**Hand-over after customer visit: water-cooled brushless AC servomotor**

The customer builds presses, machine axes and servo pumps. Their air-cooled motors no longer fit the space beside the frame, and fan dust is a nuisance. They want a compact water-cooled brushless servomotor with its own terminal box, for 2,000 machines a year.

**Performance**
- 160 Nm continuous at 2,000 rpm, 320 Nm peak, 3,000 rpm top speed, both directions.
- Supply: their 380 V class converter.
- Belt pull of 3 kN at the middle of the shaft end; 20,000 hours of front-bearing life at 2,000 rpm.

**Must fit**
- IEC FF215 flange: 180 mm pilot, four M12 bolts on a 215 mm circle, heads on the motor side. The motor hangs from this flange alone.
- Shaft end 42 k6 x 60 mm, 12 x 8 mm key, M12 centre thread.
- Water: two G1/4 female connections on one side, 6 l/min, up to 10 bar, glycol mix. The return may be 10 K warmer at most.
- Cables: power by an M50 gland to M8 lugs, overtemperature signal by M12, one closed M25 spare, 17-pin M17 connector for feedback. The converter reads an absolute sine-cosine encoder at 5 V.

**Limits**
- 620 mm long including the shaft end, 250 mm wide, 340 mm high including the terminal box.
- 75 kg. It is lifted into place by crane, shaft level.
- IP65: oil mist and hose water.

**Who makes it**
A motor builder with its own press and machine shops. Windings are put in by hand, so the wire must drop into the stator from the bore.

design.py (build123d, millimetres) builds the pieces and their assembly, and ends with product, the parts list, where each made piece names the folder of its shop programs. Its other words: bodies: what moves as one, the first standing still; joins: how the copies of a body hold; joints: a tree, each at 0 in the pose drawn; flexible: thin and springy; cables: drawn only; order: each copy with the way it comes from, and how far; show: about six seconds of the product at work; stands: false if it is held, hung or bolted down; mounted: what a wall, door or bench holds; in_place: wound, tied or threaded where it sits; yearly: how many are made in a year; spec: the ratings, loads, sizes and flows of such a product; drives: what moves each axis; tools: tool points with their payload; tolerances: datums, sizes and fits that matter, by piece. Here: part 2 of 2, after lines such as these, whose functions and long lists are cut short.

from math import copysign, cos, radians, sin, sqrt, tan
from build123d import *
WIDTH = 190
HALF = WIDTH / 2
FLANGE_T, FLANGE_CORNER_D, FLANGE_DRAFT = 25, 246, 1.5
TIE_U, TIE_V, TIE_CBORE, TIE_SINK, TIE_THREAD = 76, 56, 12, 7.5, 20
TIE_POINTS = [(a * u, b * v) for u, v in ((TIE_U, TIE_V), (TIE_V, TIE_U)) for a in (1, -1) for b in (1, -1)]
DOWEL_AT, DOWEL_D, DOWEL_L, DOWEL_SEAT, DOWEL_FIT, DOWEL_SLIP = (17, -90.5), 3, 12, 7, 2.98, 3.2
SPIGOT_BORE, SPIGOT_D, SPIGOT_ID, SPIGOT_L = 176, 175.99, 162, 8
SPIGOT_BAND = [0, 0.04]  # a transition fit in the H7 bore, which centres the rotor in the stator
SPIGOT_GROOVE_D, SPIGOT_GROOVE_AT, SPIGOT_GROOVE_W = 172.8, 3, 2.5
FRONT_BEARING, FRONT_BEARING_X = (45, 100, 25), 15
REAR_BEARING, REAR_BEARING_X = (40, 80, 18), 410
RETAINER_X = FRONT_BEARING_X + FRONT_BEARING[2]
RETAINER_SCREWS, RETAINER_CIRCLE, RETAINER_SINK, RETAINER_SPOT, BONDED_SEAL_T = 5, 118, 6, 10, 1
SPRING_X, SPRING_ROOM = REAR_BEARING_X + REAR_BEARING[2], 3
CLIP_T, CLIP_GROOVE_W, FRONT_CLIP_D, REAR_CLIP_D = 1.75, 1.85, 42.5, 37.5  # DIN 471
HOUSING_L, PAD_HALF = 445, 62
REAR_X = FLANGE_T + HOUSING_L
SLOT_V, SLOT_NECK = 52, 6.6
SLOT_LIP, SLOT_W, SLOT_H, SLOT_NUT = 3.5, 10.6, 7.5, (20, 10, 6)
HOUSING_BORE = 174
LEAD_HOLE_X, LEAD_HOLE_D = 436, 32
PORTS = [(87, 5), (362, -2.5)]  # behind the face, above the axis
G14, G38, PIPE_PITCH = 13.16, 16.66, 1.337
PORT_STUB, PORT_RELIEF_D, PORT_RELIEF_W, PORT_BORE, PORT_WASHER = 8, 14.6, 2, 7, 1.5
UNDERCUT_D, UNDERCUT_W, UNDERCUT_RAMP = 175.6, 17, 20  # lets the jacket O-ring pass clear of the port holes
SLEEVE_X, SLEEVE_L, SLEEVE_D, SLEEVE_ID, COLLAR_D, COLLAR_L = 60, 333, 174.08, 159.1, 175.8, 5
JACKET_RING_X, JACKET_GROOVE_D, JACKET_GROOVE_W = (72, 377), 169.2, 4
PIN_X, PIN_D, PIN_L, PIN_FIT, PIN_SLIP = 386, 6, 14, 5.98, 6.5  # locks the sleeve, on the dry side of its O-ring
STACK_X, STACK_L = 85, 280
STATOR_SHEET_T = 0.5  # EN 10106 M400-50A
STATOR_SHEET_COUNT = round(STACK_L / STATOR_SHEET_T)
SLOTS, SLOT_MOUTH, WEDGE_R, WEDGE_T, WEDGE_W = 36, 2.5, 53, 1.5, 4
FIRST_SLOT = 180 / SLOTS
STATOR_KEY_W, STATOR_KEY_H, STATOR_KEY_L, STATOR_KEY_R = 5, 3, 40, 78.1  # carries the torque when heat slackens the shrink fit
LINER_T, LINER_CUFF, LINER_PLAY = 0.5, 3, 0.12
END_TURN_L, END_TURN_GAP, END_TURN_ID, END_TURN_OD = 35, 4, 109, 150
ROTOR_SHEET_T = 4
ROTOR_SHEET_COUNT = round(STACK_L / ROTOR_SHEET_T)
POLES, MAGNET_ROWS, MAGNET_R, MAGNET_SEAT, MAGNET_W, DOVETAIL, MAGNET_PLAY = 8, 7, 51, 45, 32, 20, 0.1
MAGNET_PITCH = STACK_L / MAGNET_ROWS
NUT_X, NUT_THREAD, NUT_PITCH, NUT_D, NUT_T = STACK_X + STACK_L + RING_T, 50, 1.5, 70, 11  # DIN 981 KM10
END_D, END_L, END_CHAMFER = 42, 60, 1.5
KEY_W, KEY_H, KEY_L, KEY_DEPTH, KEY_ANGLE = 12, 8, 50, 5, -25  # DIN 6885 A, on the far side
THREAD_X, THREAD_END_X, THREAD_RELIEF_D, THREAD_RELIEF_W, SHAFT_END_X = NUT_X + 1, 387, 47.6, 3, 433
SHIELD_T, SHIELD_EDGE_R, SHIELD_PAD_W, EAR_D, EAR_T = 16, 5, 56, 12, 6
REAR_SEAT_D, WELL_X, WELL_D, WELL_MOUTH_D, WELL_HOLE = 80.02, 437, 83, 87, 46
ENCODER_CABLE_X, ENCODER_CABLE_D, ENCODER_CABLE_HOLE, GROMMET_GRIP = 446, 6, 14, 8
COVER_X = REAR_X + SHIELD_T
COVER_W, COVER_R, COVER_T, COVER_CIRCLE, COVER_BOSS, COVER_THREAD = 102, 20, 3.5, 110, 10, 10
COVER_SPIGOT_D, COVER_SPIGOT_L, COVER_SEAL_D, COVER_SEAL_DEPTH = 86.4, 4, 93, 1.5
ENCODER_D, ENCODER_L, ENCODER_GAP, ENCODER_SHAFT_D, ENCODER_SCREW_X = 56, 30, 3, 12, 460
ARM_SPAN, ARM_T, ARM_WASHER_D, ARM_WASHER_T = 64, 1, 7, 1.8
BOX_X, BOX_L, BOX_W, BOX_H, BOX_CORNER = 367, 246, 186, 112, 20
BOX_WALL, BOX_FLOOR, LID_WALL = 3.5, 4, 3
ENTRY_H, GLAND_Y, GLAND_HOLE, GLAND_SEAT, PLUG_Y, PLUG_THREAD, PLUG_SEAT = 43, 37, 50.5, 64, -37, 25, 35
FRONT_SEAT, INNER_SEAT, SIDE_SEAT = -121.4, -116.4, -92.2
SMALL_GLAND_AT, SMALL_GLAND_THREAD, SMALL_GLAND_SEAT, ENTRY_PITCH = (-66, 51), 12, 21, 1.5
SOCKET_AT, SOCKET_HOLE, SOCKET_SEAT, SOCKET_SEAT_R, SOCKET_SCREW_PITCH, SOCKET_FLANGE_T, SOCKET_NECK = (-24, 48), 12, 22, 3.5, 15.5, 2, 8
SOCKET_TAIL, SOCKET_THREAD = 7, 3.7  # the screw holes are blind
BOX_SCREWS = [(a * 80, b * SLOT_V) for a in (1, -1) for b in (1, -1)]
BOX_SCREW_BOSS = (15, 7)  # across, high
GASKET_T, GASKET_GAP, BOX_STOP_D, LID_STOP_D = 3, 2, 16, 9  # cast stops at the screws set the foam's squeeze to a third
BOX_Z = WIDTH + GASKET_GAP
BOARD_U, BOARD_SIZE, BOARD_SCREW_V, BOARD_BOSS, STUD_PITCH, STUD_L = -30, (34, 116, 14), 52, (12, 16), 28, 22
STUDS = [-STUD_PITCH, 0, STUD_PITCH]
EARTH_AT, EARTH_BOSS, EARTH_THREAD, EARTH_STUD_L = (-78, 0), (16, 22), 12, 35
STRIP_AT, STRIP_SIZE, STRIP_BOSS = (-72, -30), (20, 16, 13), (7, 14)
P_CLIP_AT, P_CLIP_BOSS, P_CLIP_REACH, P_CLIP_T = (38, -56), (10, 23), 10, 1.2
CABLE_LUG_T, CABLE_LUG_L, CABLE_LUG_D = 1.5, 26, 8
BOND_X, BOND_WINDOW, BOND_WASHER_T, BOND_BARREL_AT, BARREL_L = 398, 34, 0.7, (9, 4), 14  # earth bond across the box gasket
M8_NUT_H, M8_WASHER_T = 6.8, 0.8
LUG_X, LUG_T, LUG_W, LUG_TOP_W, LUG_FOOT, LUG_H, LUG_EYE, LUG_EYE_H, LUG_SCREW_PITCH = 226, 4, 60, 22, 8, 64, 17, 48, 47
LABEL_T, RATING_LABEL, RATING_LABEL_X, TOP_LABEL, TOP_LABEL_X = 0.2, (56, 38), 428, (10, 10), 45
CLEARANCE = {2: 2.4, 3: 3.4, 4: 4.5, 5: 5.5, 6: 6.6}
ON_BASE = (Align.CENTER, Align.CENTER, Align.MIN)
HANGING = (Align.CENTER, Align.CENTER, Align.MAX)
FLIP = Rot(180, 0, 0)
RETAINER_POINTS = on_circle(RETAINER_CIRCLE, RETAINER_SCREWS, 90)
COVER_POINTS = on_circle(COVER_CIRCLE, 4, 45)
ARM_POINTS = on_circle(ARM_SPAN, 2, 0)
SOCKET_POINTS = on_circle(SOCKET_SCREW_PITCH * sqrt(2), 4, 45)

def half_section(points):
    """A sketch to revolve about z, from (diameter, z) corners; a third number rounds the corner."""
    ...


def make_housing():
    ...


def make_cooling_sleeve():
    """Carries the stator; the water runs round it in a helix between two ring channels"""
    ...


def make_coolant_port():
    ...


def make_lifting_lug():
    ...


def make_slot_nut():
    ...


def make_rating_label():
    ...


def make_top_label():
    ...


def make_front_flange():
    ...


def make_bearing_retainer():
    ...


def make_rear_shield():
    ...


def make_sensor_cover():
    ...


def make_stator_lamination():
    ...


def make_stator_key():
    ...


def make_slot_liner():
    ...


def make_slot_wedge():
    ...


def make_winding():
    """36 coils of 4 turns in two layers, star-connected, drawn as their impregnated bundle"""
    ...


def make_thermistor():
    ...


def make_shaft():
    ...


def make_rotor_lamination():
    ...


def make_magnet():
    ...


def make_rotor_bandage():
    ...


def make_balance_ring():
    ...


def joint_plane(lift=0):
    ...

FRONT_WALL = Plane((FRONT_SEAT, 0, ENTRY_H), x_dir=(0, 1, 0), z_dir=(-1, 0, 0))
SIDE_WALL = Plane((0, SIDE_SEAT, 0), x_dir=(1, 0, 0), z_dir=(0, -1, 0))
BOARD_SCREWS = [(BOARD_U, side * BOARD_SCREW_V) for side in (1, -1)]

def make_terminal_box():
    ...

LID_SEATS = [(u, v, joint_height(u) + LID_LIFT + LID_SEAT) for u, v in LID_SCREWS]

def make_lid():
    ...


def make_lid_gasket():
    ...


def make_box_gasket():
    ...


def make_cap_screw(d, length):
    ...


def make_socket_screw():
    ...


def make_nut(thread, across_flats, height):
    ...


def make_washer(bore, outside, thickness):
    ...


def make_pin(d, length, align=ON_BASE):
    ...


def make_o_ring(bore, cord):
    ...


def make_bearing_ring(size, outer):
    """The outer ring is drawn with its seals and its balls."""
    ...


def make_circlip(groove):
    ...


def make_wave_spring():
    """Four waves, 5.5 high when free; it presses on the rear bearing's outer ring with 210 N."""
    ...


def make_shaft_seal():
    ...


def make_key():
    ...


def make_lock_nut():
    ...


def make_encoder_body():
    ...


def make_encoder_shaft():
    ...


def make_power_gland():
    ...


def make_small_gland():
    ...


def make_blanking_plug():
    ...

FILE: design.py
def make_socket_flange():
    with BuildPart() as flange:
        with BuildSketch():
            RectangleRounded(20.5, 20.5, 3)
        extrude(amount=SOCKET_FLANGE_T)
        Cylinder(17 / 2, SOCKET_NECK, align=ON_BASE)
        Cylinder(14 / 2, SOCKET_NECK + 7, align=ON_BASE)
        Cylinder(SOCKET_HOLE / 2 - 0.2, SOCKET_TAIL, align=HANGING)
        with Locations(*SOCKET_POINTS):
            Hole(CLEARANCE[2] / 2)
    return flange.part


def make_signal_socket():
    """The angled head of the M17 receptacle; its mouth points along x."""
    with BuildPart() as socket:
        revolve(half_section([(14, 0), (17, 0), (17, 3), (22, 7), (22, 17, 1), (0, 17), (0, 7), (14, 7)]), Axis.Z)
        with Locations(Plane((8, 0, 8.5), z_dir=(1, 0, 0))):
            Cylinder(15 / 2, 12, align=ON_BASE)
            with Locations((0, 0, 11)):
                Cylinder(17 / 2, 10, align=ON_BASE)
                Cylinder(13 / 2, 10, align=ON_BASE, mode=Mode.SUBTRACT)
        with Locations(Plane((-11, 0, 13.5), z_dir=(-1, 0, 0), x_dir=(0, 1, 0))), GridLocations(8, 0, 2, 1):  # its two screws
            Hole(1.2, 2)
    return socket.part


def make_lead_bush():
    length, barb = BOX_FLOOR + GASKET_GAP + HALF - HOUSING_BORE / 2 + 2, -BOX_FLOOR - 0.2
    with BuildPart() as bush:
        revolve(half_section([(LEAD_HOLE_D - 3, -length), (LEAD_HOLE_D - 1, -length), (LEAD_HOLE_D - 0.6, barb - 1.6),
                              (LEAD_HOLE_D + 0.8, barb), (LEAD_HOLE_D - 0.1, barb), (LEAD_HOLE_D - 0.1, 0),
                              (LEAD_HOLE_D + 5, 0), (LEAD_HOLE_D + 5, 2), (LEAD_HOLE_D - 3, 2, 1.5)]), Axis.Z)
    return bush.part


def make_encoder_grommet():
    bore, lip = ENCODER_CABLE_D + 2, ENCODER_CABLE_HOLE + 3
    with BuildPart() as grommet:
        revolve(half_section([(bore, -1.5), (lip, -1.5), (lip, 0), (ENCODER_CABLE_HOLE, 0), (ENCODER_CABLE_HOLE, GROMMET_GRIP),
                              (lip, GROMMET_GRIP), (lip, GROMMET_GRIP + 1.5), (bore, GROMMET_GRIP + 1.5)]), Axis.Z)
    return grommet.part


def make_cable_clip():
    radius = ENCODER_CABLE_D / 2 + P_CLIP_T
    with BuildPart() as clip:
        with BuildSketch(Plane.YZ):
            with Locations((P_CLIP_REACH, 0)):
                Rectangle(P_CLIP_REACH + 5.5, 2 * P_CLIP_T, align=(Align.MAX, Align.MIN))
            with Locations((P_CLIP_REACH, radius)):
                Circle(radius)
                Circle(ENCODER_CABLE_D / 2, mode=Mode.SUBTRACT)
        extrude(amount=5, both=True)
        Hole(CLEARANCE[5] / 2)
    return clip.part


def make_terminal_board():
    length, width, height = BOARD_SIZE
    with BuildPart() as board:
        with BuildSketch():
            RectangleRounded(length, width, 6)
        extrude(amount=height)
        with GridLocations(0, STUD_PITCH, 1, 4):  # barriers
            Box(length, 2.5, height + 8, align=ON_BASE)
        with Locations((0, 0, height)):
            with GridLocations(0, 2 * BOARD_SCREW_V, 1, 2):
                CounterBoreHole(CLEARANCE[5] / 2, 5, 6)
            with GridLocations(0, STUD_PITCH, 1, len(STUDS)):
                Hole(8 / 2, 9)
                Hole(16 / 2, 3)
                with Locations((0, 0, -9)):  # the studs' heads are moulded in
                    Box(12, 12, 3, align=HANGING, mode=Mode.SUBTRACT)
    return board.part


def make_terminal_stud():
    with BuildPart() as stud:
        revolve(half_section([(0, -9), (8, -9), (8, -3), (16, -3), (16, 0), (8, 0), (8, STUD_L - 0.6), (6.8, STUD_L), (0, STUD_L)]), Axis.Z)
        with Locations((0, 0, -9)):
            Box(12, 12, 3, align=HANGING)
    return stud.part


def make_cable_lug():
    with BuildPart() as lug:
        with BuildSketch():
            Circle(8)
            Rectangle(14, CABLE_LUG_D, align=(Align.MIN, Align.CENTER))
        extrude(amount=CABLE_LUG_T)
        with Locations(Plane((CABLE_LUG_L, 0, CABLE_LUG_D / 2 + 0.5), z_dir=(1, 0, 0))):
            Cylinder(CABLE_LUG_D / 2, BARREL_L, align=HANGING)
        Hole(8.4 / 2)
    return lug.part


def make_earth_lug():
    reach, rise = BOND_BARREL_AT
    with BuildPart() as lug:
        with BuildSketch():
            Circle(6)
            Rectangle(CABLE_LUG_D, reach + 3, align=(Align.CENTER, Align.MIN))
        extrude(amount=CABLE_LUG_T)
        with Locations(Plane((0, reach, rise), z_dir=(0, 1, 1)).offset(-1)):
            Cylinder(CABLE_LUG_D / 2, BARREL_L + 1, align=ON_BASE)
        Hole(6.4 / 2)
    return lug.part


def make_terminal_strip():
    with BuildPart() as strip:
        Box(*STRIP_SIZE, align=ON_BASE)
        with Locations((0, 0, STRIP_SIZE[2])):
            CounterBoreHole(CLEARANCE[3] / 2, 3, 3)
            with GridLocations(13, 8, 2, 2):
                Hole(2, 3)
    return strip.part


# ---------------------------------------------------------------- assembly

def on_axis(x, u=0, v=0, turn=0):
    """A place x behind the mounting face, with z along the shaft."""
    return Location(Plane((x, u, HALF + v), x_dir=(0, 1, 0), z_dir=(1, 0, 0))) * Rot(0, 0, turn)


def on_rotor(x, turn=0):
    return on_axis(x, turn=KEY_ANGLE + turn)


def on_side(side, x, rise, out=0):
    """A place on the near (-1) or far (1) face of the housing, with z outward."""
    return Location(Plane((x, side * (HALF + out), HALF + rise), x_dir=(-side, 0, 0), z_dir=(0, side, 0)))


def in_box(u=0, v=0, z=0):
    return Pos(BOX_X + u, v, BOX_Z + z)


LUG_SCREWS = [(side, LUG_X + k * LUG_SCREW_PITCH / 2) for side in (-1, 1) for k in (-1, 1)]
BOARD_TOP = BOARD_BOSS[1] + BOARD_SIZE[2]
TERMINALS = [*[(BOARD_U, v, BOARD_TOP) for v in STUDS], (*EARTH_AT, EARTH_BOSS[1])]
WASHER_Z = CABLE_LUG_T + M8_NUT_H  # the supply's lugs go under the lock washers
SLOT_ANGLES = [FIRST_SLOT + 360 * k / SLOTS for k in range(SLOTS)]
SIDE_FITTING = in_box() * SIDE_WALL.location
FRONT_FITTING = in_box() * FRONT_WALL.location

if __name__ == "__main__":
    stator_lamination, rotor_lamination, magnet = make_stator_lamination(), make_rotor_lamination(), make_magnet()
    slot_liner, slot_wedge, balance_ring = make_slot_liner(), make_slot_wedge(), make_balance_ring()
    coolant_port, port_washer = make_coolant_port(), make_washer(17, 22, PORT_WASHER)
    lifting_lug, slot_nut, dowel = make_lifting_lug(), make_slot_nut(), make_pin(DOWEL_D, DOWEL_L)
    jacket_ring, spigot_ring = make_o_ring(169, 3), make_o_ring(172.5, 2)
    terminal_stud, cable_lug = make_terminal_stud(), make_cable_lug()
    terminal_nut, terminal_washer = make_nut(8, 13, M8_NUT_H), make_washer(8.4, 15, M8_WASHER_T)
    small_seal, large_seal = make_washer(5.7, 9, BONDED_SEAL_T), make_washer(6.7, 11, BONDED_SEAL_T)
    arm_washer = make_washer(CLEARANCE[3], ARM_WASHER_D, ARM_WASHER_T)
    flange_screw, shield_screw, retainer_screw = make_cap_screw(6, 35), make_cap_screw(6, 20), make_cap_screw(5, 40)
    cover_screw, arm_screw, lug_screw, box_screw = make_cap_screw(4, 12), make_cap_screw(3, 8), make_cap_screw(6, 14), make_cap_screw(6, 20)
    lid_screw, board_screw, socket_screw = make_cap_screw(5, 20), make_cap_screw(5, 16), make_socket_screw()
    spigot_ring_at = SPIGOT_GROOVE_AT + SPIGOT_GROOVE_W / 2

    assembly = Compound(children=[
        on_axis(FLANGE_T) * make_housing(),  # Housing-1
        on_axis(SLEEVE_X) * make_cooling_sleeve(),  # Cooling sleeve-1
        Pos(PIN_X, 0, WIDTH - PIN_L) * make_pin(PIN_D, PIN_L),  # Sleeve pin-1
        *[on_axis(x) * jacket_ring for x in JACKET_RING_X],  # Jacket O-ring
        *[on_side(-1, x, rise) * port_washer for x, rise in PORTS],  # Port sealing washer
        *[on_side(-1, x, rise, PORT_WASHER) * Rot(0, 0, -15) * coolant_port for x, rise in PORTS],  # Coolant port
        *[on_axis(STACK_X + k * STATOR_SHEET_T) * stator_lamination for k in range(STATOR_SHEET_COUNT)],  # Stator lamination
        on_axis(STACK_X + STACK_L, STATOR_KEY_R) * make_stator_key(),  # Stator key-1
        *[on_axis(STACK_X - LINER_CUFF, turn=angle) * slot_liner for angle in SLOT_ANGLES],  # Slot liner
        *[on_axis(STACK_X - LINER_CUFF, turn=angle) * Pos(WEDGE_R + WEDGE_T / 2, 0) * slot_wedge for angle in SLOT_ANGLES],  # Slot wedge
        on_axis(STACK_X) * make_winding(),  # Winding-1
        on_axis(STACK_X + STACK_L + END_TURN_L, turn=20) * Pos(0, 65.5) * make_thermistor(),  # Thermistor-1
        on_axis(0) * make_front_flange(),  # Front flange-1
        on_axis(REAR_X) * make_rear_shield(),  # Rear shield-1
        *[on_axis(x) * spigot_ring for x in (FLANGE_T + spigot_ring_at, REAR_X - spigot_ring_at)],  # Spigot O-ring
        *[on_axis(x, *DOWEL_AT) * dowel for x in (FLANGE_T + DOWEL_SEAT - DOWEL_L, REAR_X - DOWEL_SEAT)],  # Dowel
        *[on_axis(TIE_SINK, u, v) * FLIP * flange_screw for u, v in TIE_POINTS],  # Flange screw
        *[on_axis(REAR_X + EAR_T, u, v) * shield_screw for u, v in TIE_POINTS],  # Shield screw
        on_axis(0) * make_shaft_seal(),  # Shaft seal-1
        on_axis(FRONT_BEARING_X) * make_bearing_ring(FRONT_BEARING, outer=True),  # Front bearing outer-1
        on_axis(FRONT_BEARING_X) * make_bearing_ring(FRONT_BEARING, outer=False),  # Front bearing inner-1
        on_axis(RETAINER_X) * make_bearing_retainer(),  # Bearing retainer-1
        *[on_axis(RETAINER_SINK, u, v) * small_seal for u, v in RETAINER_POINTS],  # Sealing washer M5
        *[on_axis(RETAINER_SINK, u, v) * FLIP * retainer_screw for u, v in RETAINER_POINTS],  # Retainer screw
        on_axis(REAR_BEARING_X) * make_bearing_ring(REAR_BEARING, outer=True),  # Rear bearing outer-1
        on_axis(REAR_BEARING_X) * make_bearing_ring(REAR_BEARING, outer=False),  # Rear bearing inner-1
        on_axis(SPRING_X) * make_wave_spring(),  # Wave spring-1
        on_rotor(0) * make_shaft(),  # Shaft-1
        on_rotor(-END_L / 2) * Pos(END_D / 2 - KEY_DEPTH, 0) * make_key(),  # Key-1
        on_rotor(FRONT_BEARING_X - CLIP_T) * make_circlip(FRONT_CLIP_D),  # Front circlip-1
        on_rotor(SPRING_X) * make_circlip(REAR_CLIP_D),  # Rear circlip-1
        *[on_rotor(STACK_X + k * ROTOR_SHEET_T) * rotor_lamination for k in range(ROTOR_SHEET_COUNT)],  # Rotor lamination
        *[on_rotor(STACK_X + row * MAGNET_PITCH, 360 * k / POLES) * magnet for row in range(MAGNET_ROWS) for k in range(POLES)],  # Magnet
        on_rotor(STACK_X) * make_rotor_bandage(),  # Rotor bandage-1
        on_rotor(STACK_X) * FLIP * balance_ring,  # Balance ring-1
        on_rotor(STACK_X + STACK_L) * balance_ring,  # Balance ring-2
        on_rotor(NUT_X) * make_lock_nut(),  # Lock nut-1
        on_axis(WELL_X) * make_encoder_body(),  # Encoder body-1
        on_rotor(SHAFT_END_X) * make_encoder_shaft(),  # Encoder shaft-1
        on_rotor(ENCODER_SCREW_X) * make_cap_screw(5, 50),  # Encoder screw-1
        *[on_axis(WELL_X + ARM_T, u, v) * arm_washer for u, v in ARM_POINTS],  # Torque arm lock washer
        *[on_axis(WELL_X + ARM_T + ARM_WASHER_T, u, v) * arm_screw for u, v in ARM_POINTS],  # Torque arm screw
        Pos(ENCODER_CABLE_X, 0, HALF + WELL_D / 2) * make_encoder_grommet(),  # Encoder grommet-1
        on_axis(COVER_X - COVER_SEAL_DEPTH / 2) * make_o_ring(88, 2),  # Cover O-ring-1
        on_axis(COVER_X) * make_sensor_cover(),  # Sensor cover-1
        *[on_axis(COVER_X + COVER_T, u, v) * cover_screw for u, v in COVER_POINTS],  # Cover screw
        *[on_side(side, LUG_X, SLOT_V) * lifting_lug for side in (-1, 1)],  # Lifting lug
        *[on_side(side, x, SLOT_V, LUG_T) * lug_screw for side, x in LUG_SCREWS],  # Lug screw
        *[on_side(side, x, SLOT_V, -SLOT_LIP) * slot_nut for side, x in LUG_SCREWS],  # Slot nut
        *[Pos(BOX_X + u, v, WIDTH - SLOT_LIP) * slot_nut for u, v in BOX_SCREWS],  # Slot nut
        in_box(z=-(GASKET_GAP + GASKET_T) / 2) * make_box_gasket(),  # Box gasket-1
        in_box() * make_terminal_box(),  # Terminal box-1
        *[in_box(u, v, BOX_SCREW_BOSS[1]) * large_seal for u, v in BOX_SCREWS],  # Sealing washer M6
        *[in_box(u, v, BOX_SCREW_BOSS[1] + BONDED_SEAL_T) * box_screw for u, v in BOX_SCREWS],  # Box screw
        in_box(LEAD_HOLE_X - BOX_X, 0, BOX_FLOOR) * make_lead_bush(),  # Lead bush-1
        in_box(BOARD_U, 0, BOARD_BOSS[1]) * make_terminal_board(),  # Terminal board-1
        *[in_box(u, v, BOARD_TOP - 6) * board_screw for u, v in BOARD_SCREWS],  # Board screw
        *[in_box(BOARD_U, v, BOARD_TOP) * terminal_stud for v in STUDS],  # Terminal stud
        *[in_box(BOARD_U, v, BOARD_TOP) * cable_lug for v in STUDS],  # Cable lug
        in_box(*EARTH_AT, EARTH_BOSS[1] - EARTH_THREAD + EARTH_STUD_L) * make_pin(8, EARTH_STUD_L, HANGING),  # Earth stud-1
        in_box(*EARTH_AT, EARTH_BOSS[1]) * Rot(0, 0, 90) * cable_lug,  # Cable lug-4
        *[in_box(u, v, z + rise) * terminal_nut for rise in (CABLE_LUG_T, WASHER_Z + M8_WASHER_T) for u, v, z in TERMINALS],  # Terminal nut
        *[in_box(u, v, z + WASHER_Z) * terminal_washer for u, v, z in TERMINALS],  # Terminal washer
        Pos(BOND_X, 0, WIDTH) * make_washer(6.4, 11, BOND_WASHER_T),  # Earth lock washer-1
        Pos(BOND_X, 0, WIDTH + BOND_WASHER_T) * make_earth_lug(),  # Earth lug-1
        Pos(BOND_X, 0, WIDTH + BOND_WASHER_T + CABLE_LUG_T) * make_cap_screw(6, 10),  # Earth screw-1
        in_box(*STRIP_AT, STRIP_BOSS[1]) * make_terminal_strip(),  # Terminal strip-1
        in_box(*STRIP_AT, STRIP_BOSS[1] + STRIP_SIZE[2] - 3) * make_cap_screw(3, 16),  # Strip screw-1
        in_box(*P_CLIP_AT, P_CLIP_BOSS[1]) * make_cable_clip(),  # Cable clip-1
        in_box(*P_CLIP_AT, P_CLIP_BOSS[1] + 2 * P_CLIP_T) * make_cap_screw(5, 10),  # Clip screw-1
        FRONT_FITTING * Pos(GLAND_Y, 0) * Rot(0, 0, 30) * make_power_gland(),  # Power gland-1
        FRONT_FITTING * Pos(GLAND_Y, 0, FRONT_SEAT - INNER_SEAT) * FLIP * Rot(0, 0, 30) * make_nut(50, 55, 5),  # Gland nut-1
        FRONT_FITTING * Pos(PLUG_Y, 0) * make_blanking_plug(),  # Blanking plug-1
        SIDE_FITTING * Pos(*SMALL_GLAND_AT) * make_small_gland(),  # Small gland-1
        SIDE_FITTING * Pos(*SOCKET_AT) * make_socket_flange(),  # Socket flange-1
        SIDE_FITTING * Pos(*SOCKET_AT, SOCKET_NECK) * make_signal_socket(),  # Signal socket-1
        *[SIDE_FITTING * Pos(*SOCKET_AT) * Pos(u, v, SOCKET_FLANGE_T) * socket_screw for u, v in SOCKET_POINTS],  # Socket screw
        in_box() * joint_plane().location * Pos(0, 0, (GASKET_GAP - GASKET_T) / 2) * make_lid_gasket(),  # Lid gasket-1
        in_box() * make_lid(),  # Lid-1
        *[in_box(*seat) * small_seal for seat in LID_SEATS],  # Sealing washer M5
        *[in_box(*seat) * Pos(0, 0, BONDED_SEAL_T) * lid_screw for seat in LID_SEATS],  # Lid screw
        on_side(-1, RATING_LABEL_X, 0) * make_rating_label(),  # Rating label-1
        Pos(TOP_LABEL_X, 0, WIDTH) * make_top_label(),  # Top label-1
    ])


def copies(name, last, first=1):
    return [f"{name}-{k}" for k in range(first, last + 1)]


def made(folder, material, finish):
    return {"folder": folder, "material": material, "finish": finish}


def thread(male, d, pitch, start, end):
    return {"male": male, "d": d, "pitch": pitch, "from": [0, 0, start], "to": [0, 0, end]}


def put(names, way, travel):
    return {"put": [names] if isinstance(names, str) else names, "from": way, "travel": travel}


def cable(d, finish, *points):
    return {"d": d, "finish": finish, "through": [["frame", list(at), list(way)] for at, way in points]}


FRONT, REAR, NEAR, FAR, UP = [-1, 0, 0], [1, 0, 0], [0, -1, 0], [0, 1, 0], [0, 0, 1]
PAINT, BLACK_STEEL = "#38353a paint", "blackened steel"
ENCODER = "absolute sine-cosine encoder 56 mm, 1:10 taper shaft, 5 V 0.15 A"
SOCKET = "angled flange connector M17 with flange seal and removable head, 17 pins, 60 V 3 A"
BOARD = "motor terminal board, 3 brass studs M8, 690 V 100 A"
STATOR_SHEETS, ROTOR_SHEETS = copies("Stator lamination", STATOR_SHEET_COUNT), copies("Rotor lamination", ROTOR_SHEET_COUNT)
MAGNETS, LINERS, WEDGES = copies("Magnet", POLES * MAGNET_ROWS), copies("Slot liner", SLOTS), copies("Slot wedge", SLOTS)
WINDING_END_X, LUG_END_X = STACK_X + STACK_L + END_TURN_L, BOX_X + BOARD_U + CABLE_LUG_L
LUG_Z, EARTH_Z = (BOX_Z + seat + CABLE_LUG_D / 2 + 0.5 for seat in (BOARD_TOP, EARTH_BOSS[1]))
BOND_END = (BOND_X, BOND_BARREL_AT[0] + BARREL_L / sqrt(2), WIDTH + BOND_WASHER_T + BOND_BARREL_AT[1] + BARREL_L / sqrt(2))
P_CLIP_X, P_CLIP_Y, P_CLIP_Z = BOX_X + P_CLIP_AT[0], P_CLIP_AT[1] + P_CLIP_REACH, BOX_Z + P_CLIP_BOSS[1] + P_CLIP_T + ENCODER_CABLE_D / 2
SPIGOT_LANDS = (SPIGOT_GROOVE_AT / 2, (SPIGOT_GROOVE_AT + SPIGOT_GROOVE_W + SPIGOT_L) / 2)

product = {
    "name": "Water-cooled brushless AC servomotor",
    "yearly": 2000,
    "pieces": {
        "Housing": {**made("housing", "aluminium 6063-T6", PAINT),
                    "threads": [{"male": False, "d": G38, "pitch": PIPE_PITCH, "from": [-HALF, rise, x - FLANGE_T],
                                 "to": [-UNDERCUT_D / 2, rise, x - FLANGE_T]} for x, rise in PORTS]},
        "Cooling sleeve": made("cooling_sleeve", "aluminium 6063-T6", "anodised aluminium"),
        "Coolant port": {**made("coolant_port", "brass C360", "nickel"), "threads": [thread(True, G38, PIPE_PITCH, -PORT_RELIEF_W, -PORT_STUB)]},
        "Front flange": made("front_flange", "aluminium A356", PAINT),
        "Rear shield": made("rear_shield", "aluminium A356", PAINT),
        "Bearing retainer": made("bearing_retainer", "structural steel S355", "zinc steel"),
        "Sensor cover": made("sensor_cover", "aluminium A380", PAINT),
        "Shaft": made("shaft", "alloy steel 42CrMo4", "steel"),
        "Stator lamination": made("stator_lamination", "electrical steel M400-50A", "steel"),  # the strip comes with its insulating coat
        "Rotor lamination": made("rotor_lamination", "steel DC01", "steel"),
        "Slot liner": made("slot_liner", "PET", "white plastic"),
        "Slot wedge": made("slot_wedge", "phenolic laminate", "#a8793c plastic"),
        "Balance ring": made("balance_ring", "aluminium 6061-T6", "aluminium"),
        "Terminal box": {**made("terminal_box", "aluminium A380", PAINT),
                         "threads": [{"male": False, "d": 8, "pitch": 1.25, "from": [*EARTH_AT, EARTH_BOSS[1]], "to": [*EARTH_AT, EARTH_BOSS[1] - EARTH_THREAD - 1]}]},
        "Lid": made("lid", "aluminium A380", PAINT),
        "Box gasket": made("box_gasket", "foam", "black rubber"),  # closed-cell EPDM
        "Lid gasket": made("lid_gasket", "foam", "black rubber"),  # closed-cell EPDM
        "Lifting lug": made("lifting_lug", "structural steel S355", "zinc steel"),
        "Slot nut": made("slot_nut", "steel C45", "zinc steel"),
        "Rating label": made("rating_label", "PET", "white plastic"),
        "Top label": made("top_label", "PET", "white plastic"),
        "Winding": {"bought": "enamelled copper wire 1.0 mm class H, for a three-phase winding 380 V 60 A", "material": "copper", "finish": "copper", "grams": 5600},
        "Thermistor": {"bought": "PTC thermistor 135 C, DIN 44081", "finish": "blue plastic", "grams": 1},
        "Magnet": {"bought": "sintered NdFeB magnet N38UH 39.9 x 31.8 x 6", "finish": "nickel", "grams": 47},
        "Rotor bandage": {"bought": "glass banding tape 0.3 mm, class H", "material": "fabric", "finish": "#d8cf9c plastic",
                          "grams": 50},  # glass cloth whose resin is cured after winding
        "Stator key": {"bought": "thin parallel key ISO 2491 B 5 x 3 x 40", "material": "steel C45", "finish": "steel"},
        "Front bearing outer": {"bought": "ball bearing 6309-2RS C3 45 x 100 x 25", "finish": "steel", "grams": 570},
        "Front bearing inner": {"bought": "ball bearing 6309-2RS C3 45 x 100 x 25", "finish": "steel", "grams": 260},
        "Rear bearing outer": {"bought": "ball bearing 6208-2RS C3 40 x 80 x 18", "finish": "steel", "grams": 250},
        "Rear bearing inner": {"bought": "ball bearing 6208-2RS C3 40 x 80 x 18", "finish": "steel", "grams": 120},
        "Wave spring": {"bought": "wave spring washer 70 x 79 x 0.8, free height 5.5", "material": "spring steel", "finish": BLACK_STEEL, "flexible": True},
        "Front circlip": {"bought": "circlip DIN 471 45 x 1.75", "material": "spring steel", "finish": BLACK_STEEL, "flexible": True},
        "Rear circlip": {"bought": "circlip DIN 471 40 x 1.75", "material": "spring steel", "finish": BLACK_STEEL, "flexible": True},
        "Shaft seal": {"bought": "radial shaft lip seal 45 x 55 x 7 FKM", "material": "rubber FKM", "finish": "black rubber"},
        "Key": {"bought": "parallel key DIN 6885 A 12 x 8 x 50", "material": "steel C45", "finish": "steel"},
        "Lock nut": {"bought": "self-locking shaft nut KM10 M50 x 1.5", "material": "steel C45", "finish": "steel",
                     "threads": [thread(False, NUT_THREAD, NUT_PITCH, 0, NUT_T)]},
        "Encoder body": {"bought": ENCODER, "finish": "aluminium", "grams": 220},
        "Encoder shaft": {"bought": ENCODER, "finish": "steel", "grams": 30},
        "Torque arm lock washer": {"bought": "wedge lock washer pair DIN 25201 3.4 x 7 x 1.8", "material": "stainless steel 316", "finish": "steel"},
        "Jacket O-ring": {"bought": "ORING 169x3", "material": "rubber EPDM"},
        "Spigot O-ring": {"bought": "ORING 172.5x2", "material": "rubber NBR"},
        "Cover O-ring": {"bought": "ORING 88x2", "material": "rubber NBR"},
        "Port sealing washer": {"bought": "sealing washer DIN 7603 17 x 22 x 1.5", "material": "aluminium 1050-H14", "finish": "aluminium"},
        "Sealing washer M5": {"bought": "bonded sealing washer 5.7 x 9 x 1", "material": "stainless steel 304", "finish": "steel"},  # with an NBR lip
        "Sealing washer M6": {"bought": "bonded sealing washer 6.7 x 11 x 1", "material": "stainless steel 304", "finish": "steel"},  # with an NBR lip
        "Power gland": {"bought": "cable gland M50 x 1.5, IP68, nickel-plated brass", "finish": "nickel", "grams": 280, "threads": [thread(True, 50, ENTRY_PITCH, 0, -12)]},
        "Gland nut": {"bought": "gland lock nut M50 x 1.5", "finish": "nickel", "grams": 28, "threads": [thread(False, 50, ENTRY_PITCH, 0, 5)]},
        "Small gland": {"bought": "cable gland M12 x 1.5, IP68, nickel-plated brass", "finish": "nickel", "grams": 16,
                        "threads": [thread(True, SMALL_GLAND_THREAD, ENTRY_PITCH, 0, -6)]},
        "Blanking plug": {"bought": "blanking plug M25 x 1.5, IP68", "material": "PA6", "finish": PAINT, "threads": [thread(True, PLUG_THREAD, ENTRY_PITCH, 0, -8)]},
        "Socket flange": {"bought": SOCKET, "finish": "nickel", "grams": 15},
        "Signal socket": {"bought": SOCKET, "finish": "nickel", "grams": 40},
        "Lead bush": {"bought": "snap-in cable bush 32 mm", "material": "PA6", "finish": "black plastic"},
        "Encoder grommet": {"bought": "cable grommet for a 14 mm hole", "material": "silicone", "finish": "black rubber"},
        "Cable clip": {"bought": "P-clip for 6 mm cable", "material": "PA6", "finish": "black plastic"},
        "Terminal board": {"bought": BOARD, "material": "bakelite", "finish": "#e4ddc8 plastic"},
        "Terminal stud": {"bought": BOARD, "material": "brass C360", "finish": "brass", "threads": [thread(True, 8, 1.25, 0, STUD_L)]},
        "Cable lug": {"bought": "ring terminal cable lug 10 mm2 M8", "material": "copper", "finish": "tin"},
        "Terminal strip": {"bought": "terminal strip, 2 poles, 250 V 6 A", "finish": "white plastic", "grams": 8},
        "Terminal nut": {"bought": "ISO4032 M8", "finish": "brass"},
        "Terminal washer": {"bought": "serrated lock washer DIN 6798 A 8.4", "material": "phosphor bronze", "finish": "tin"},
        "Earth stud": {"bought": "ROD M8x35", "finish": "brass"},
        "Earth lug": {"bought": "ring terminal cable lug 10 mm2 M6, angled 45 degrees", "material": "copper", "finish": "tin"},
        "Earth lock washer": {"bought": "serrated lock washer DIN 6798 A 6.4", "material": "stainless steel 304", "finish": "steel"},
        "Earth screw": {"bought": "ISO4762 M6x10"},
        "Sleeve pin": {"bought": "ISO2338 6x14"},
        "Dowel": {"bought": "ISO2338 3x12"},
        # All screws but those of the lid, the torque arm and the earth bond go in with medium thread locker
        "Flange screw": {"bought": "ISO4762 M6x35", "finish": BLACK_STEEL},
        "Shield screw": {"bought": "ISO4762 M6x20", "finish": BLACK_STEEL},
        "Retainer screw": {"bought": "ISO4762 M5x40", "finish": BLACK_STEEL},
        "Encoder screw": {"bought": "ISO4762 M5x50"},
        "Torque arm screw": {"bought": "ISO4762 M3x8"},
        "Cover screw": {"bought": "ISO4762 M4x12", "finish": BLACK_STEEL},
        "Lug screw": {"bought": "ISO4762 M6x14", "finish": BLACK_STEEL},
        "Box screw": {"bought": "ISO4762 M6x20"},
        "Board screw": {"bought": "ISO4762 M5x16"},
        "Strip screw": {"bought": "ISO4762 M3x16"},
        "Clip screw": {"bought": "ISO4762 M5x10"},
        "Socket screw": {"bought": "ISO7045 M2x5"},
        "Lid screw": {"bought": "ISO4762 M5x20", "finish": BLACK_STEEL},
    },
    "bodies": {
        "frame": ["Housing-1"],
        "rotor": ["Shaft-1", "Key-1", "Front bearing inner-1", "Rear bearing inner-1", "Front circlip-1", "Rear circlip-1", *ROTOR_SHEETS, *MAGNETS,
                  "Rotor bandage-1", *copies("Balance ring", 2), "Lock nut-1", "Encoder shaft-1", "Encoder screw-1"],
    },
    "joins": [
        # Sleeve, stator, rotor sheets, rings and bearings are shrink fits, the outer part warmed to 110 C (rotor sheets to 200 C)
        ["Cooling sleeve-1", "Housing-1", "press"],
        *[[sheet, "Cooling sleeve-1", "press"] for sheet in STATOR_SHEETS],
        *[[a, b, "weld"] for a, b in zip(STATOR_SHEETS, STATOR_SHEETS[1:])],  # TIG seams in the six grooves
        *[[piece, "Shaft-1", "press"] for piece in (*ROTOR_SHEETS, *copies("Balance ring", 2))],
        *[[piece, "Winding-1", "glue"] for piece in (*LINERS, *WEDGES, "Thermistor-1")],  # impregnating resin
        *[[liner, STATOR_SHEETS[0], "glue"] for liner in LINERS],  # the resin bonds wedges and liners to every sheet
        ["Stator key-1", STATOR_SHEETS[-1], "glue"],  # set in its notch with the same resin, which bonds it to every sheet along it
        *[[pin, "Housing-1", "press"] for pin in (*copies("Dowel", 2), "Sleeve pin-1")],
        ["Front bearing inner-1", "Shaft-1", "press"],
        ["Rear bearing inner-1", "Shaft-1", "press"],
        ["Key-1", "Shaft-1", "press"],
        ["Shaft seal-1", "Front flange-1", "press"],
        ["Signal socket-1", "Socket flange-1", "press"],  # the head is locked by its own screws
        ["Lead bush-1", "Terminal box-1", "snap"],
        ["Rating label-1", "Housing-1", "glue"],
        ["Top label-1", "Housing-1", "glue"],
    ],
    "joints": [{"name": "shaft", "type": "hinge", "on": "frame", "moves": "rotor", "at": [FRONT_BEARING_X, 0, HALF], "axis": [1, 0, 0]}],
    # 2.65 N m/A, and 320 V of back-EMF at the rated 2000 rpm; peak torque holds to 1600 rpm, and field weakening reaches 3000 rpm.
    "drives": [{"joint": "shaft", "by": ["Winding-1", "Magnet-1"], "rated": 160, "peak": 320, "speed": 2000 * 6, "brake": False}],
    "tools": [{"on": "Shaft-1", "at": [-END_L / 2, 0, HALF], "payload_kg": 300}],

    # Power: 3 x 380 V from the external converter, 60 A rated and 130 A peak, by the M50 gland to studs U, V, W and the earth stud;
    #   three 10 mm2 leads run on to the star-connected winding. The converter has the fuses, the current limit and the safe torque off.
    # Earth: one 10 mm2 lead bonds the earth stud to the housing; shields, cover and lid are bonded by their screws on bare seats.
    # Encoder: 5 V 0.15 A from the converter's feedback input, by the signal socket and one screened cable.
    # Thermistor: 2.5 V 1 mA from the converter's PTC input, by the M12 gland, the terminal strip and two leads.
    "cables": [
        *[cable(6, colour, ((WINDING_END_X, v / 4, HALF + 65), REAR), ((411, v / 4, HALF + 65), REAR), ((431, v / 4, 180), UP), ((431, v / 4, LUG_Z - 22), UP),
                ((409, v / 4, LUG_Z), FRONT), ((LUG_END_X, v, LUG_Z), FRONT))
          for v, colour in zip(STUDS, ("red plastic", "black plastic", "blue plastic"))],
        cable(6, "green-yellow plastic", (BOND_END, (0, 1, 1)), ((BOND_X, 48, 215), FAR), ((BOND_X - 22, 70, 215), FRONT), ((BOX_X + EARTH_AT[0] + 26, 70, EARTH_Z), FRONT),
              ((BOX_X + EARTH_AT[0], 44, EARTH_Z), NEAR), ((BOX_X + EARTH_AT[0], CABLE_LUG_L, EARTH_Z), NEAR)),
        cable(ENCODER_CABLE_D, "grey plastic", ((ENCODER_CABLE_X, 0, HALF + ENCODER_D / 2 + 3), UP), ((ENCODER_CABLE_X, 0, P_CLIP_Z - 21), UP),
              ((ENCODER_CABLE_X, P_CLIP_Y / 2, P_CLIP_Z), NEAR), ((ENCODER_CABLE_X - 23, P_CLIP_Y, P_CLIP_Z), FRONT), ((P_CLIP_X - 8, P_CLIP_Y, P_CLIP_Z), FRONT),
              ((360, -57, 237), (-1, -0.7, 0.25)), ((BOX_X + SOCKET_AT[0], SIDE_SEAT + SOCKET_TAIL, BOX_Z + SOCKET_AT[1]), NEAR)),
        *[cable(1.5, "white plastic", ((WINDING_END_X + 3, -22.4 + k, 156.5), REAR), ((440 + k, -9, 176), UP), ((440 + k, -9, 200), UP),
                ((425, -24 - k, 208), (-1, -1, 0)), ((390, -36 - k, 200), FRONT), ((322, -36 - k, 200), FRONT), ((305 - 4 * k, -50 - 2 * k, 208), (-1, -0.3, 0.3)),
                ((BOX_X + STRIP_AT[0] - 6.5 * k, STRIP_AT[1] - STRIP_SIZE[1] / 2, 212), FAR)) for k in (-1, 1)],
    ],
    "order": [
        {"group": "stator", "steps": [
            {"put": STATOR_SHEETS[:1]},
            *[put(sheet, REAR, 20) for sheet in STATOR_SHEETS[1:]],
            put(LINERS, REAR, 300),
            {"put": ["Winding-1"], "in_place": "wound"},
            put(WEDGES, REAR, 330),
            put("Thermistor-1", REAR, 20),
            put("Stator key-1", FAR, 20)]},
        {"group": "jacket", "steps": [
            {"put": ["Cooling sleeve-1"]},
            put("@stator", FRONT, 360),
            put("Jacket O-ring-1", FRONT, 40),
            put("Jacket O-ring-2", REAR, 40)]},
        {"put": ["Housing-1"]},
        put("@jacket", FRONT, 400),
        put("Sleeve pin-1", UP, 20),
        put(copies("Port sealing washer", 2), NEAR, 20),
        put(copies("Coolant port", 2), NEAR, 20),
        put(copies("Slot nut", 4), FRONT, 240),
        put(copies("Slot nut", 8, first=5), REAR, 200),
        put("Dowel-1", FRONT, 20),
        put("Dowel-2", REAR, 20),
        {"group": "drive end", "steps": [
            {"put": ["Front flange-1"]},
            put("Spigot O-ring-1", REAR, 30)]},
        {"group": "rotor", "steps": [
            {"put": ["Shaft-1"]},
            put("Balance ring-1", REAR, 370),
            *[put(sheet, REAR, SHAFT_END_X - STACK_X - k * ROTOR_SHEET_T + 5) for k, sheet in enumerate(ROTOR_SHEETS)],
            *[put(MAGNETS[row * POLES:(row + 1) * POLES], REAR, SHAFT_END_X - STACK_X - row * MAGNET_PITCH + 5) for row in range(MAGNET_ROWS)],
            put("Balance ring-2", REAR, 80),
            put("Lock nut-1", REAR, 70),
            {"put": ["Rotor bandage-1"], "in_place": "wound"},
            put(["Rear bearing outer-1", "Rear bearing inner-1"], REAR, 40),
            put("Rear circlip-1", REAR, 20),
            put("Bearing retainer-1", FRONT, 120),  # the bearing shuts it in on the shaft, and its screws draw it up
            put(["Front bearing outer-1", "Front bearing inner-1"], FRONT, 120),
            put("Front circlip-1", FRONT, 90),
            put("@drive end", FRONT, 120),
            put(copies("Sealing washer M5", RETAINER_SCREWS), FRONT, 20),
            put(copies("Retainer screw", RETAINER_SCREWS), FRONT, 60),
            put("Shaft seal-1", FRONT, 80)]},
        put("@rotor", FRONT, 430),
        put(copies("Flange screw", 8), FRONT, 50),
        {"group": "rear end", "steps": [
            {"put": ["Rear shield-1"]},
            put("Wave spring-1", FRONT, 40),
            put("Encoder grommet-1", UP, 20),
            put("Spigot O-ring-2", FRONT, 80)]},
        put("@rear end", REAR, 80),
        put(copies("Shield screw", 8), REAR, 40),
        put(["Encoder body-1", "Encoder shaft-1"], REAR, 80),
        put("Encoder screw-1", REAR, 90),
        *[put(f"{piece}-{k}", REAR, 90) for k in (1, 2) for piece in ("Torque arm lock washer", "Torque arm screw")],
        put("Cover O-ring-1", REAR, 20),
        put("Sensor cover-1", REAR, 20),
        put(copies("Cover screw", 4), REAR, 20),
        {"group": "box", "steps": [
            {"put": ["Terminal box-1"]},
            put(["Power gland-1", "Blanking plug-1"], FRONT, 30),
            {"put": ["Gland nut-1"], "path": [[12, 0, 0], [0, 0, 90]]},
            put(["Small gland-1", "Socket flange-1"], NEAR, 20),
            put(copies("Socket screw", 4), NEAR, 40),
            put("Signal socket-1", NEAR, 20),
            put(["Terminal board-1", *copies("Terminal stud", 3)], UP, 90),
            put(["Terminal strip-1", "Earth stud-1", "Cable clip-1"], UP, 90),
            put([*copies("Board screw", 2), "Strip screw-1", "Clip screw-1"], UP, 90)]},
        put("Box gasket-1", UP, 20),
        put("@box", UP, 30),
        put([*copies("Sealing washer M6", 4), "Lead bush-1"], UP, 110),
        put(copies("Box screw", 4), UP, 110),
        put([*copies("Cable lug", 4), "Earth lock washer-1"], UP, 80),
        put("Earth lug-1", UP, 80),
        put("Earth screw-1", UP, 100),
        put(copies("Terminal nut", 4), UP, 80),
        put(copies("Terminal washer", 4), UP, 80),
        put(copies("Terminal nut", 8, first=5), UP, 80),
        put("Lid gasket-1", UP, 80),
        put("Lid-1", UP, 80),
        put(copies("Sealing washer M5", RETAINER_SCREWS + 4, first=RETAINER_SCREWS + 1), UP, 100),
        put(copies("Lid screw", 4), UP, 100),
        put("Lifting lug-1", NEAR, 20),
        put(copies("Lug screw", 2), NEAR, 20),
        put("Lifting lug-2", FAR, 20),
        put(copies("Lug screw", 4, first=3), FAR, 20),
        put("Key-1", [0, cos(radians(KEY_ANGLE)), sin(radians(KEY_ANGLE))], 20),
        put("Rating label-1", NEAR, 20),
        put("Top label-1", UP, 20),
    ],
    "show": [{"move": {"shaft": 180}, "seconds": 1}, {"move": {"shaft": -90}, "seconds": 1}, {"move": {"shaft": 1440}, "seconds": 4, "steady": True}],
    "tolerances": {
        "Housing": {"features": [{"at": [SPIGOT_BORE / 2, 0, z], "size": "H7"} for z in (SPIGOT_L / 2, HOUSING_L - SPIGOT_L / 2)]},
        "Front flange": {"features": [{"at": [SPIGOT_D / 2, 0, FLANGE_T + z], "size": SPIGOT_BAND} for z in SPIGOT_LANDS]},
        "Rear shield": {"features": [{"at": [SPIGOT_D / 2, 0, -z], "size": SPIGOT_BAND} for z in SPIGOT_LANDS]},
    },
    "stands": False,
    "mounted": ["Front flange-1"],
    "spec": {
        "grams": 65000,
        "volts": 380, "watts": 33500, "ip": 65,
        "mates": [["Front flange-1", "PCD 215"], ["Coolant port-1", "G1/4"], ["Coolant port-2", "G1/4"], ["Shaft-1", "M12"]],
        "loads": [{"joint": "shaft", "newton_metres": 320}, {"on": "Shaft-1", "newtons": 3000, "way": [0, 0, -1], "at": [-END_L / 2, 0, HALF]},
                  {"in": "Housing-1", "bar": 10}],
        # 6 l/min of water with glycol and a corrosion inhibitor carry off 2.3 kW
        "flows": [{"of": "water", "bar": 10, "bore": 3.5, "in": [PORTS[0][0], -HALF - 8, HALF + PORTS[0][1]], "out": [PORTS[1][0], -HALF - 8, HALF + PORTS[1][1]]}],
    },
}
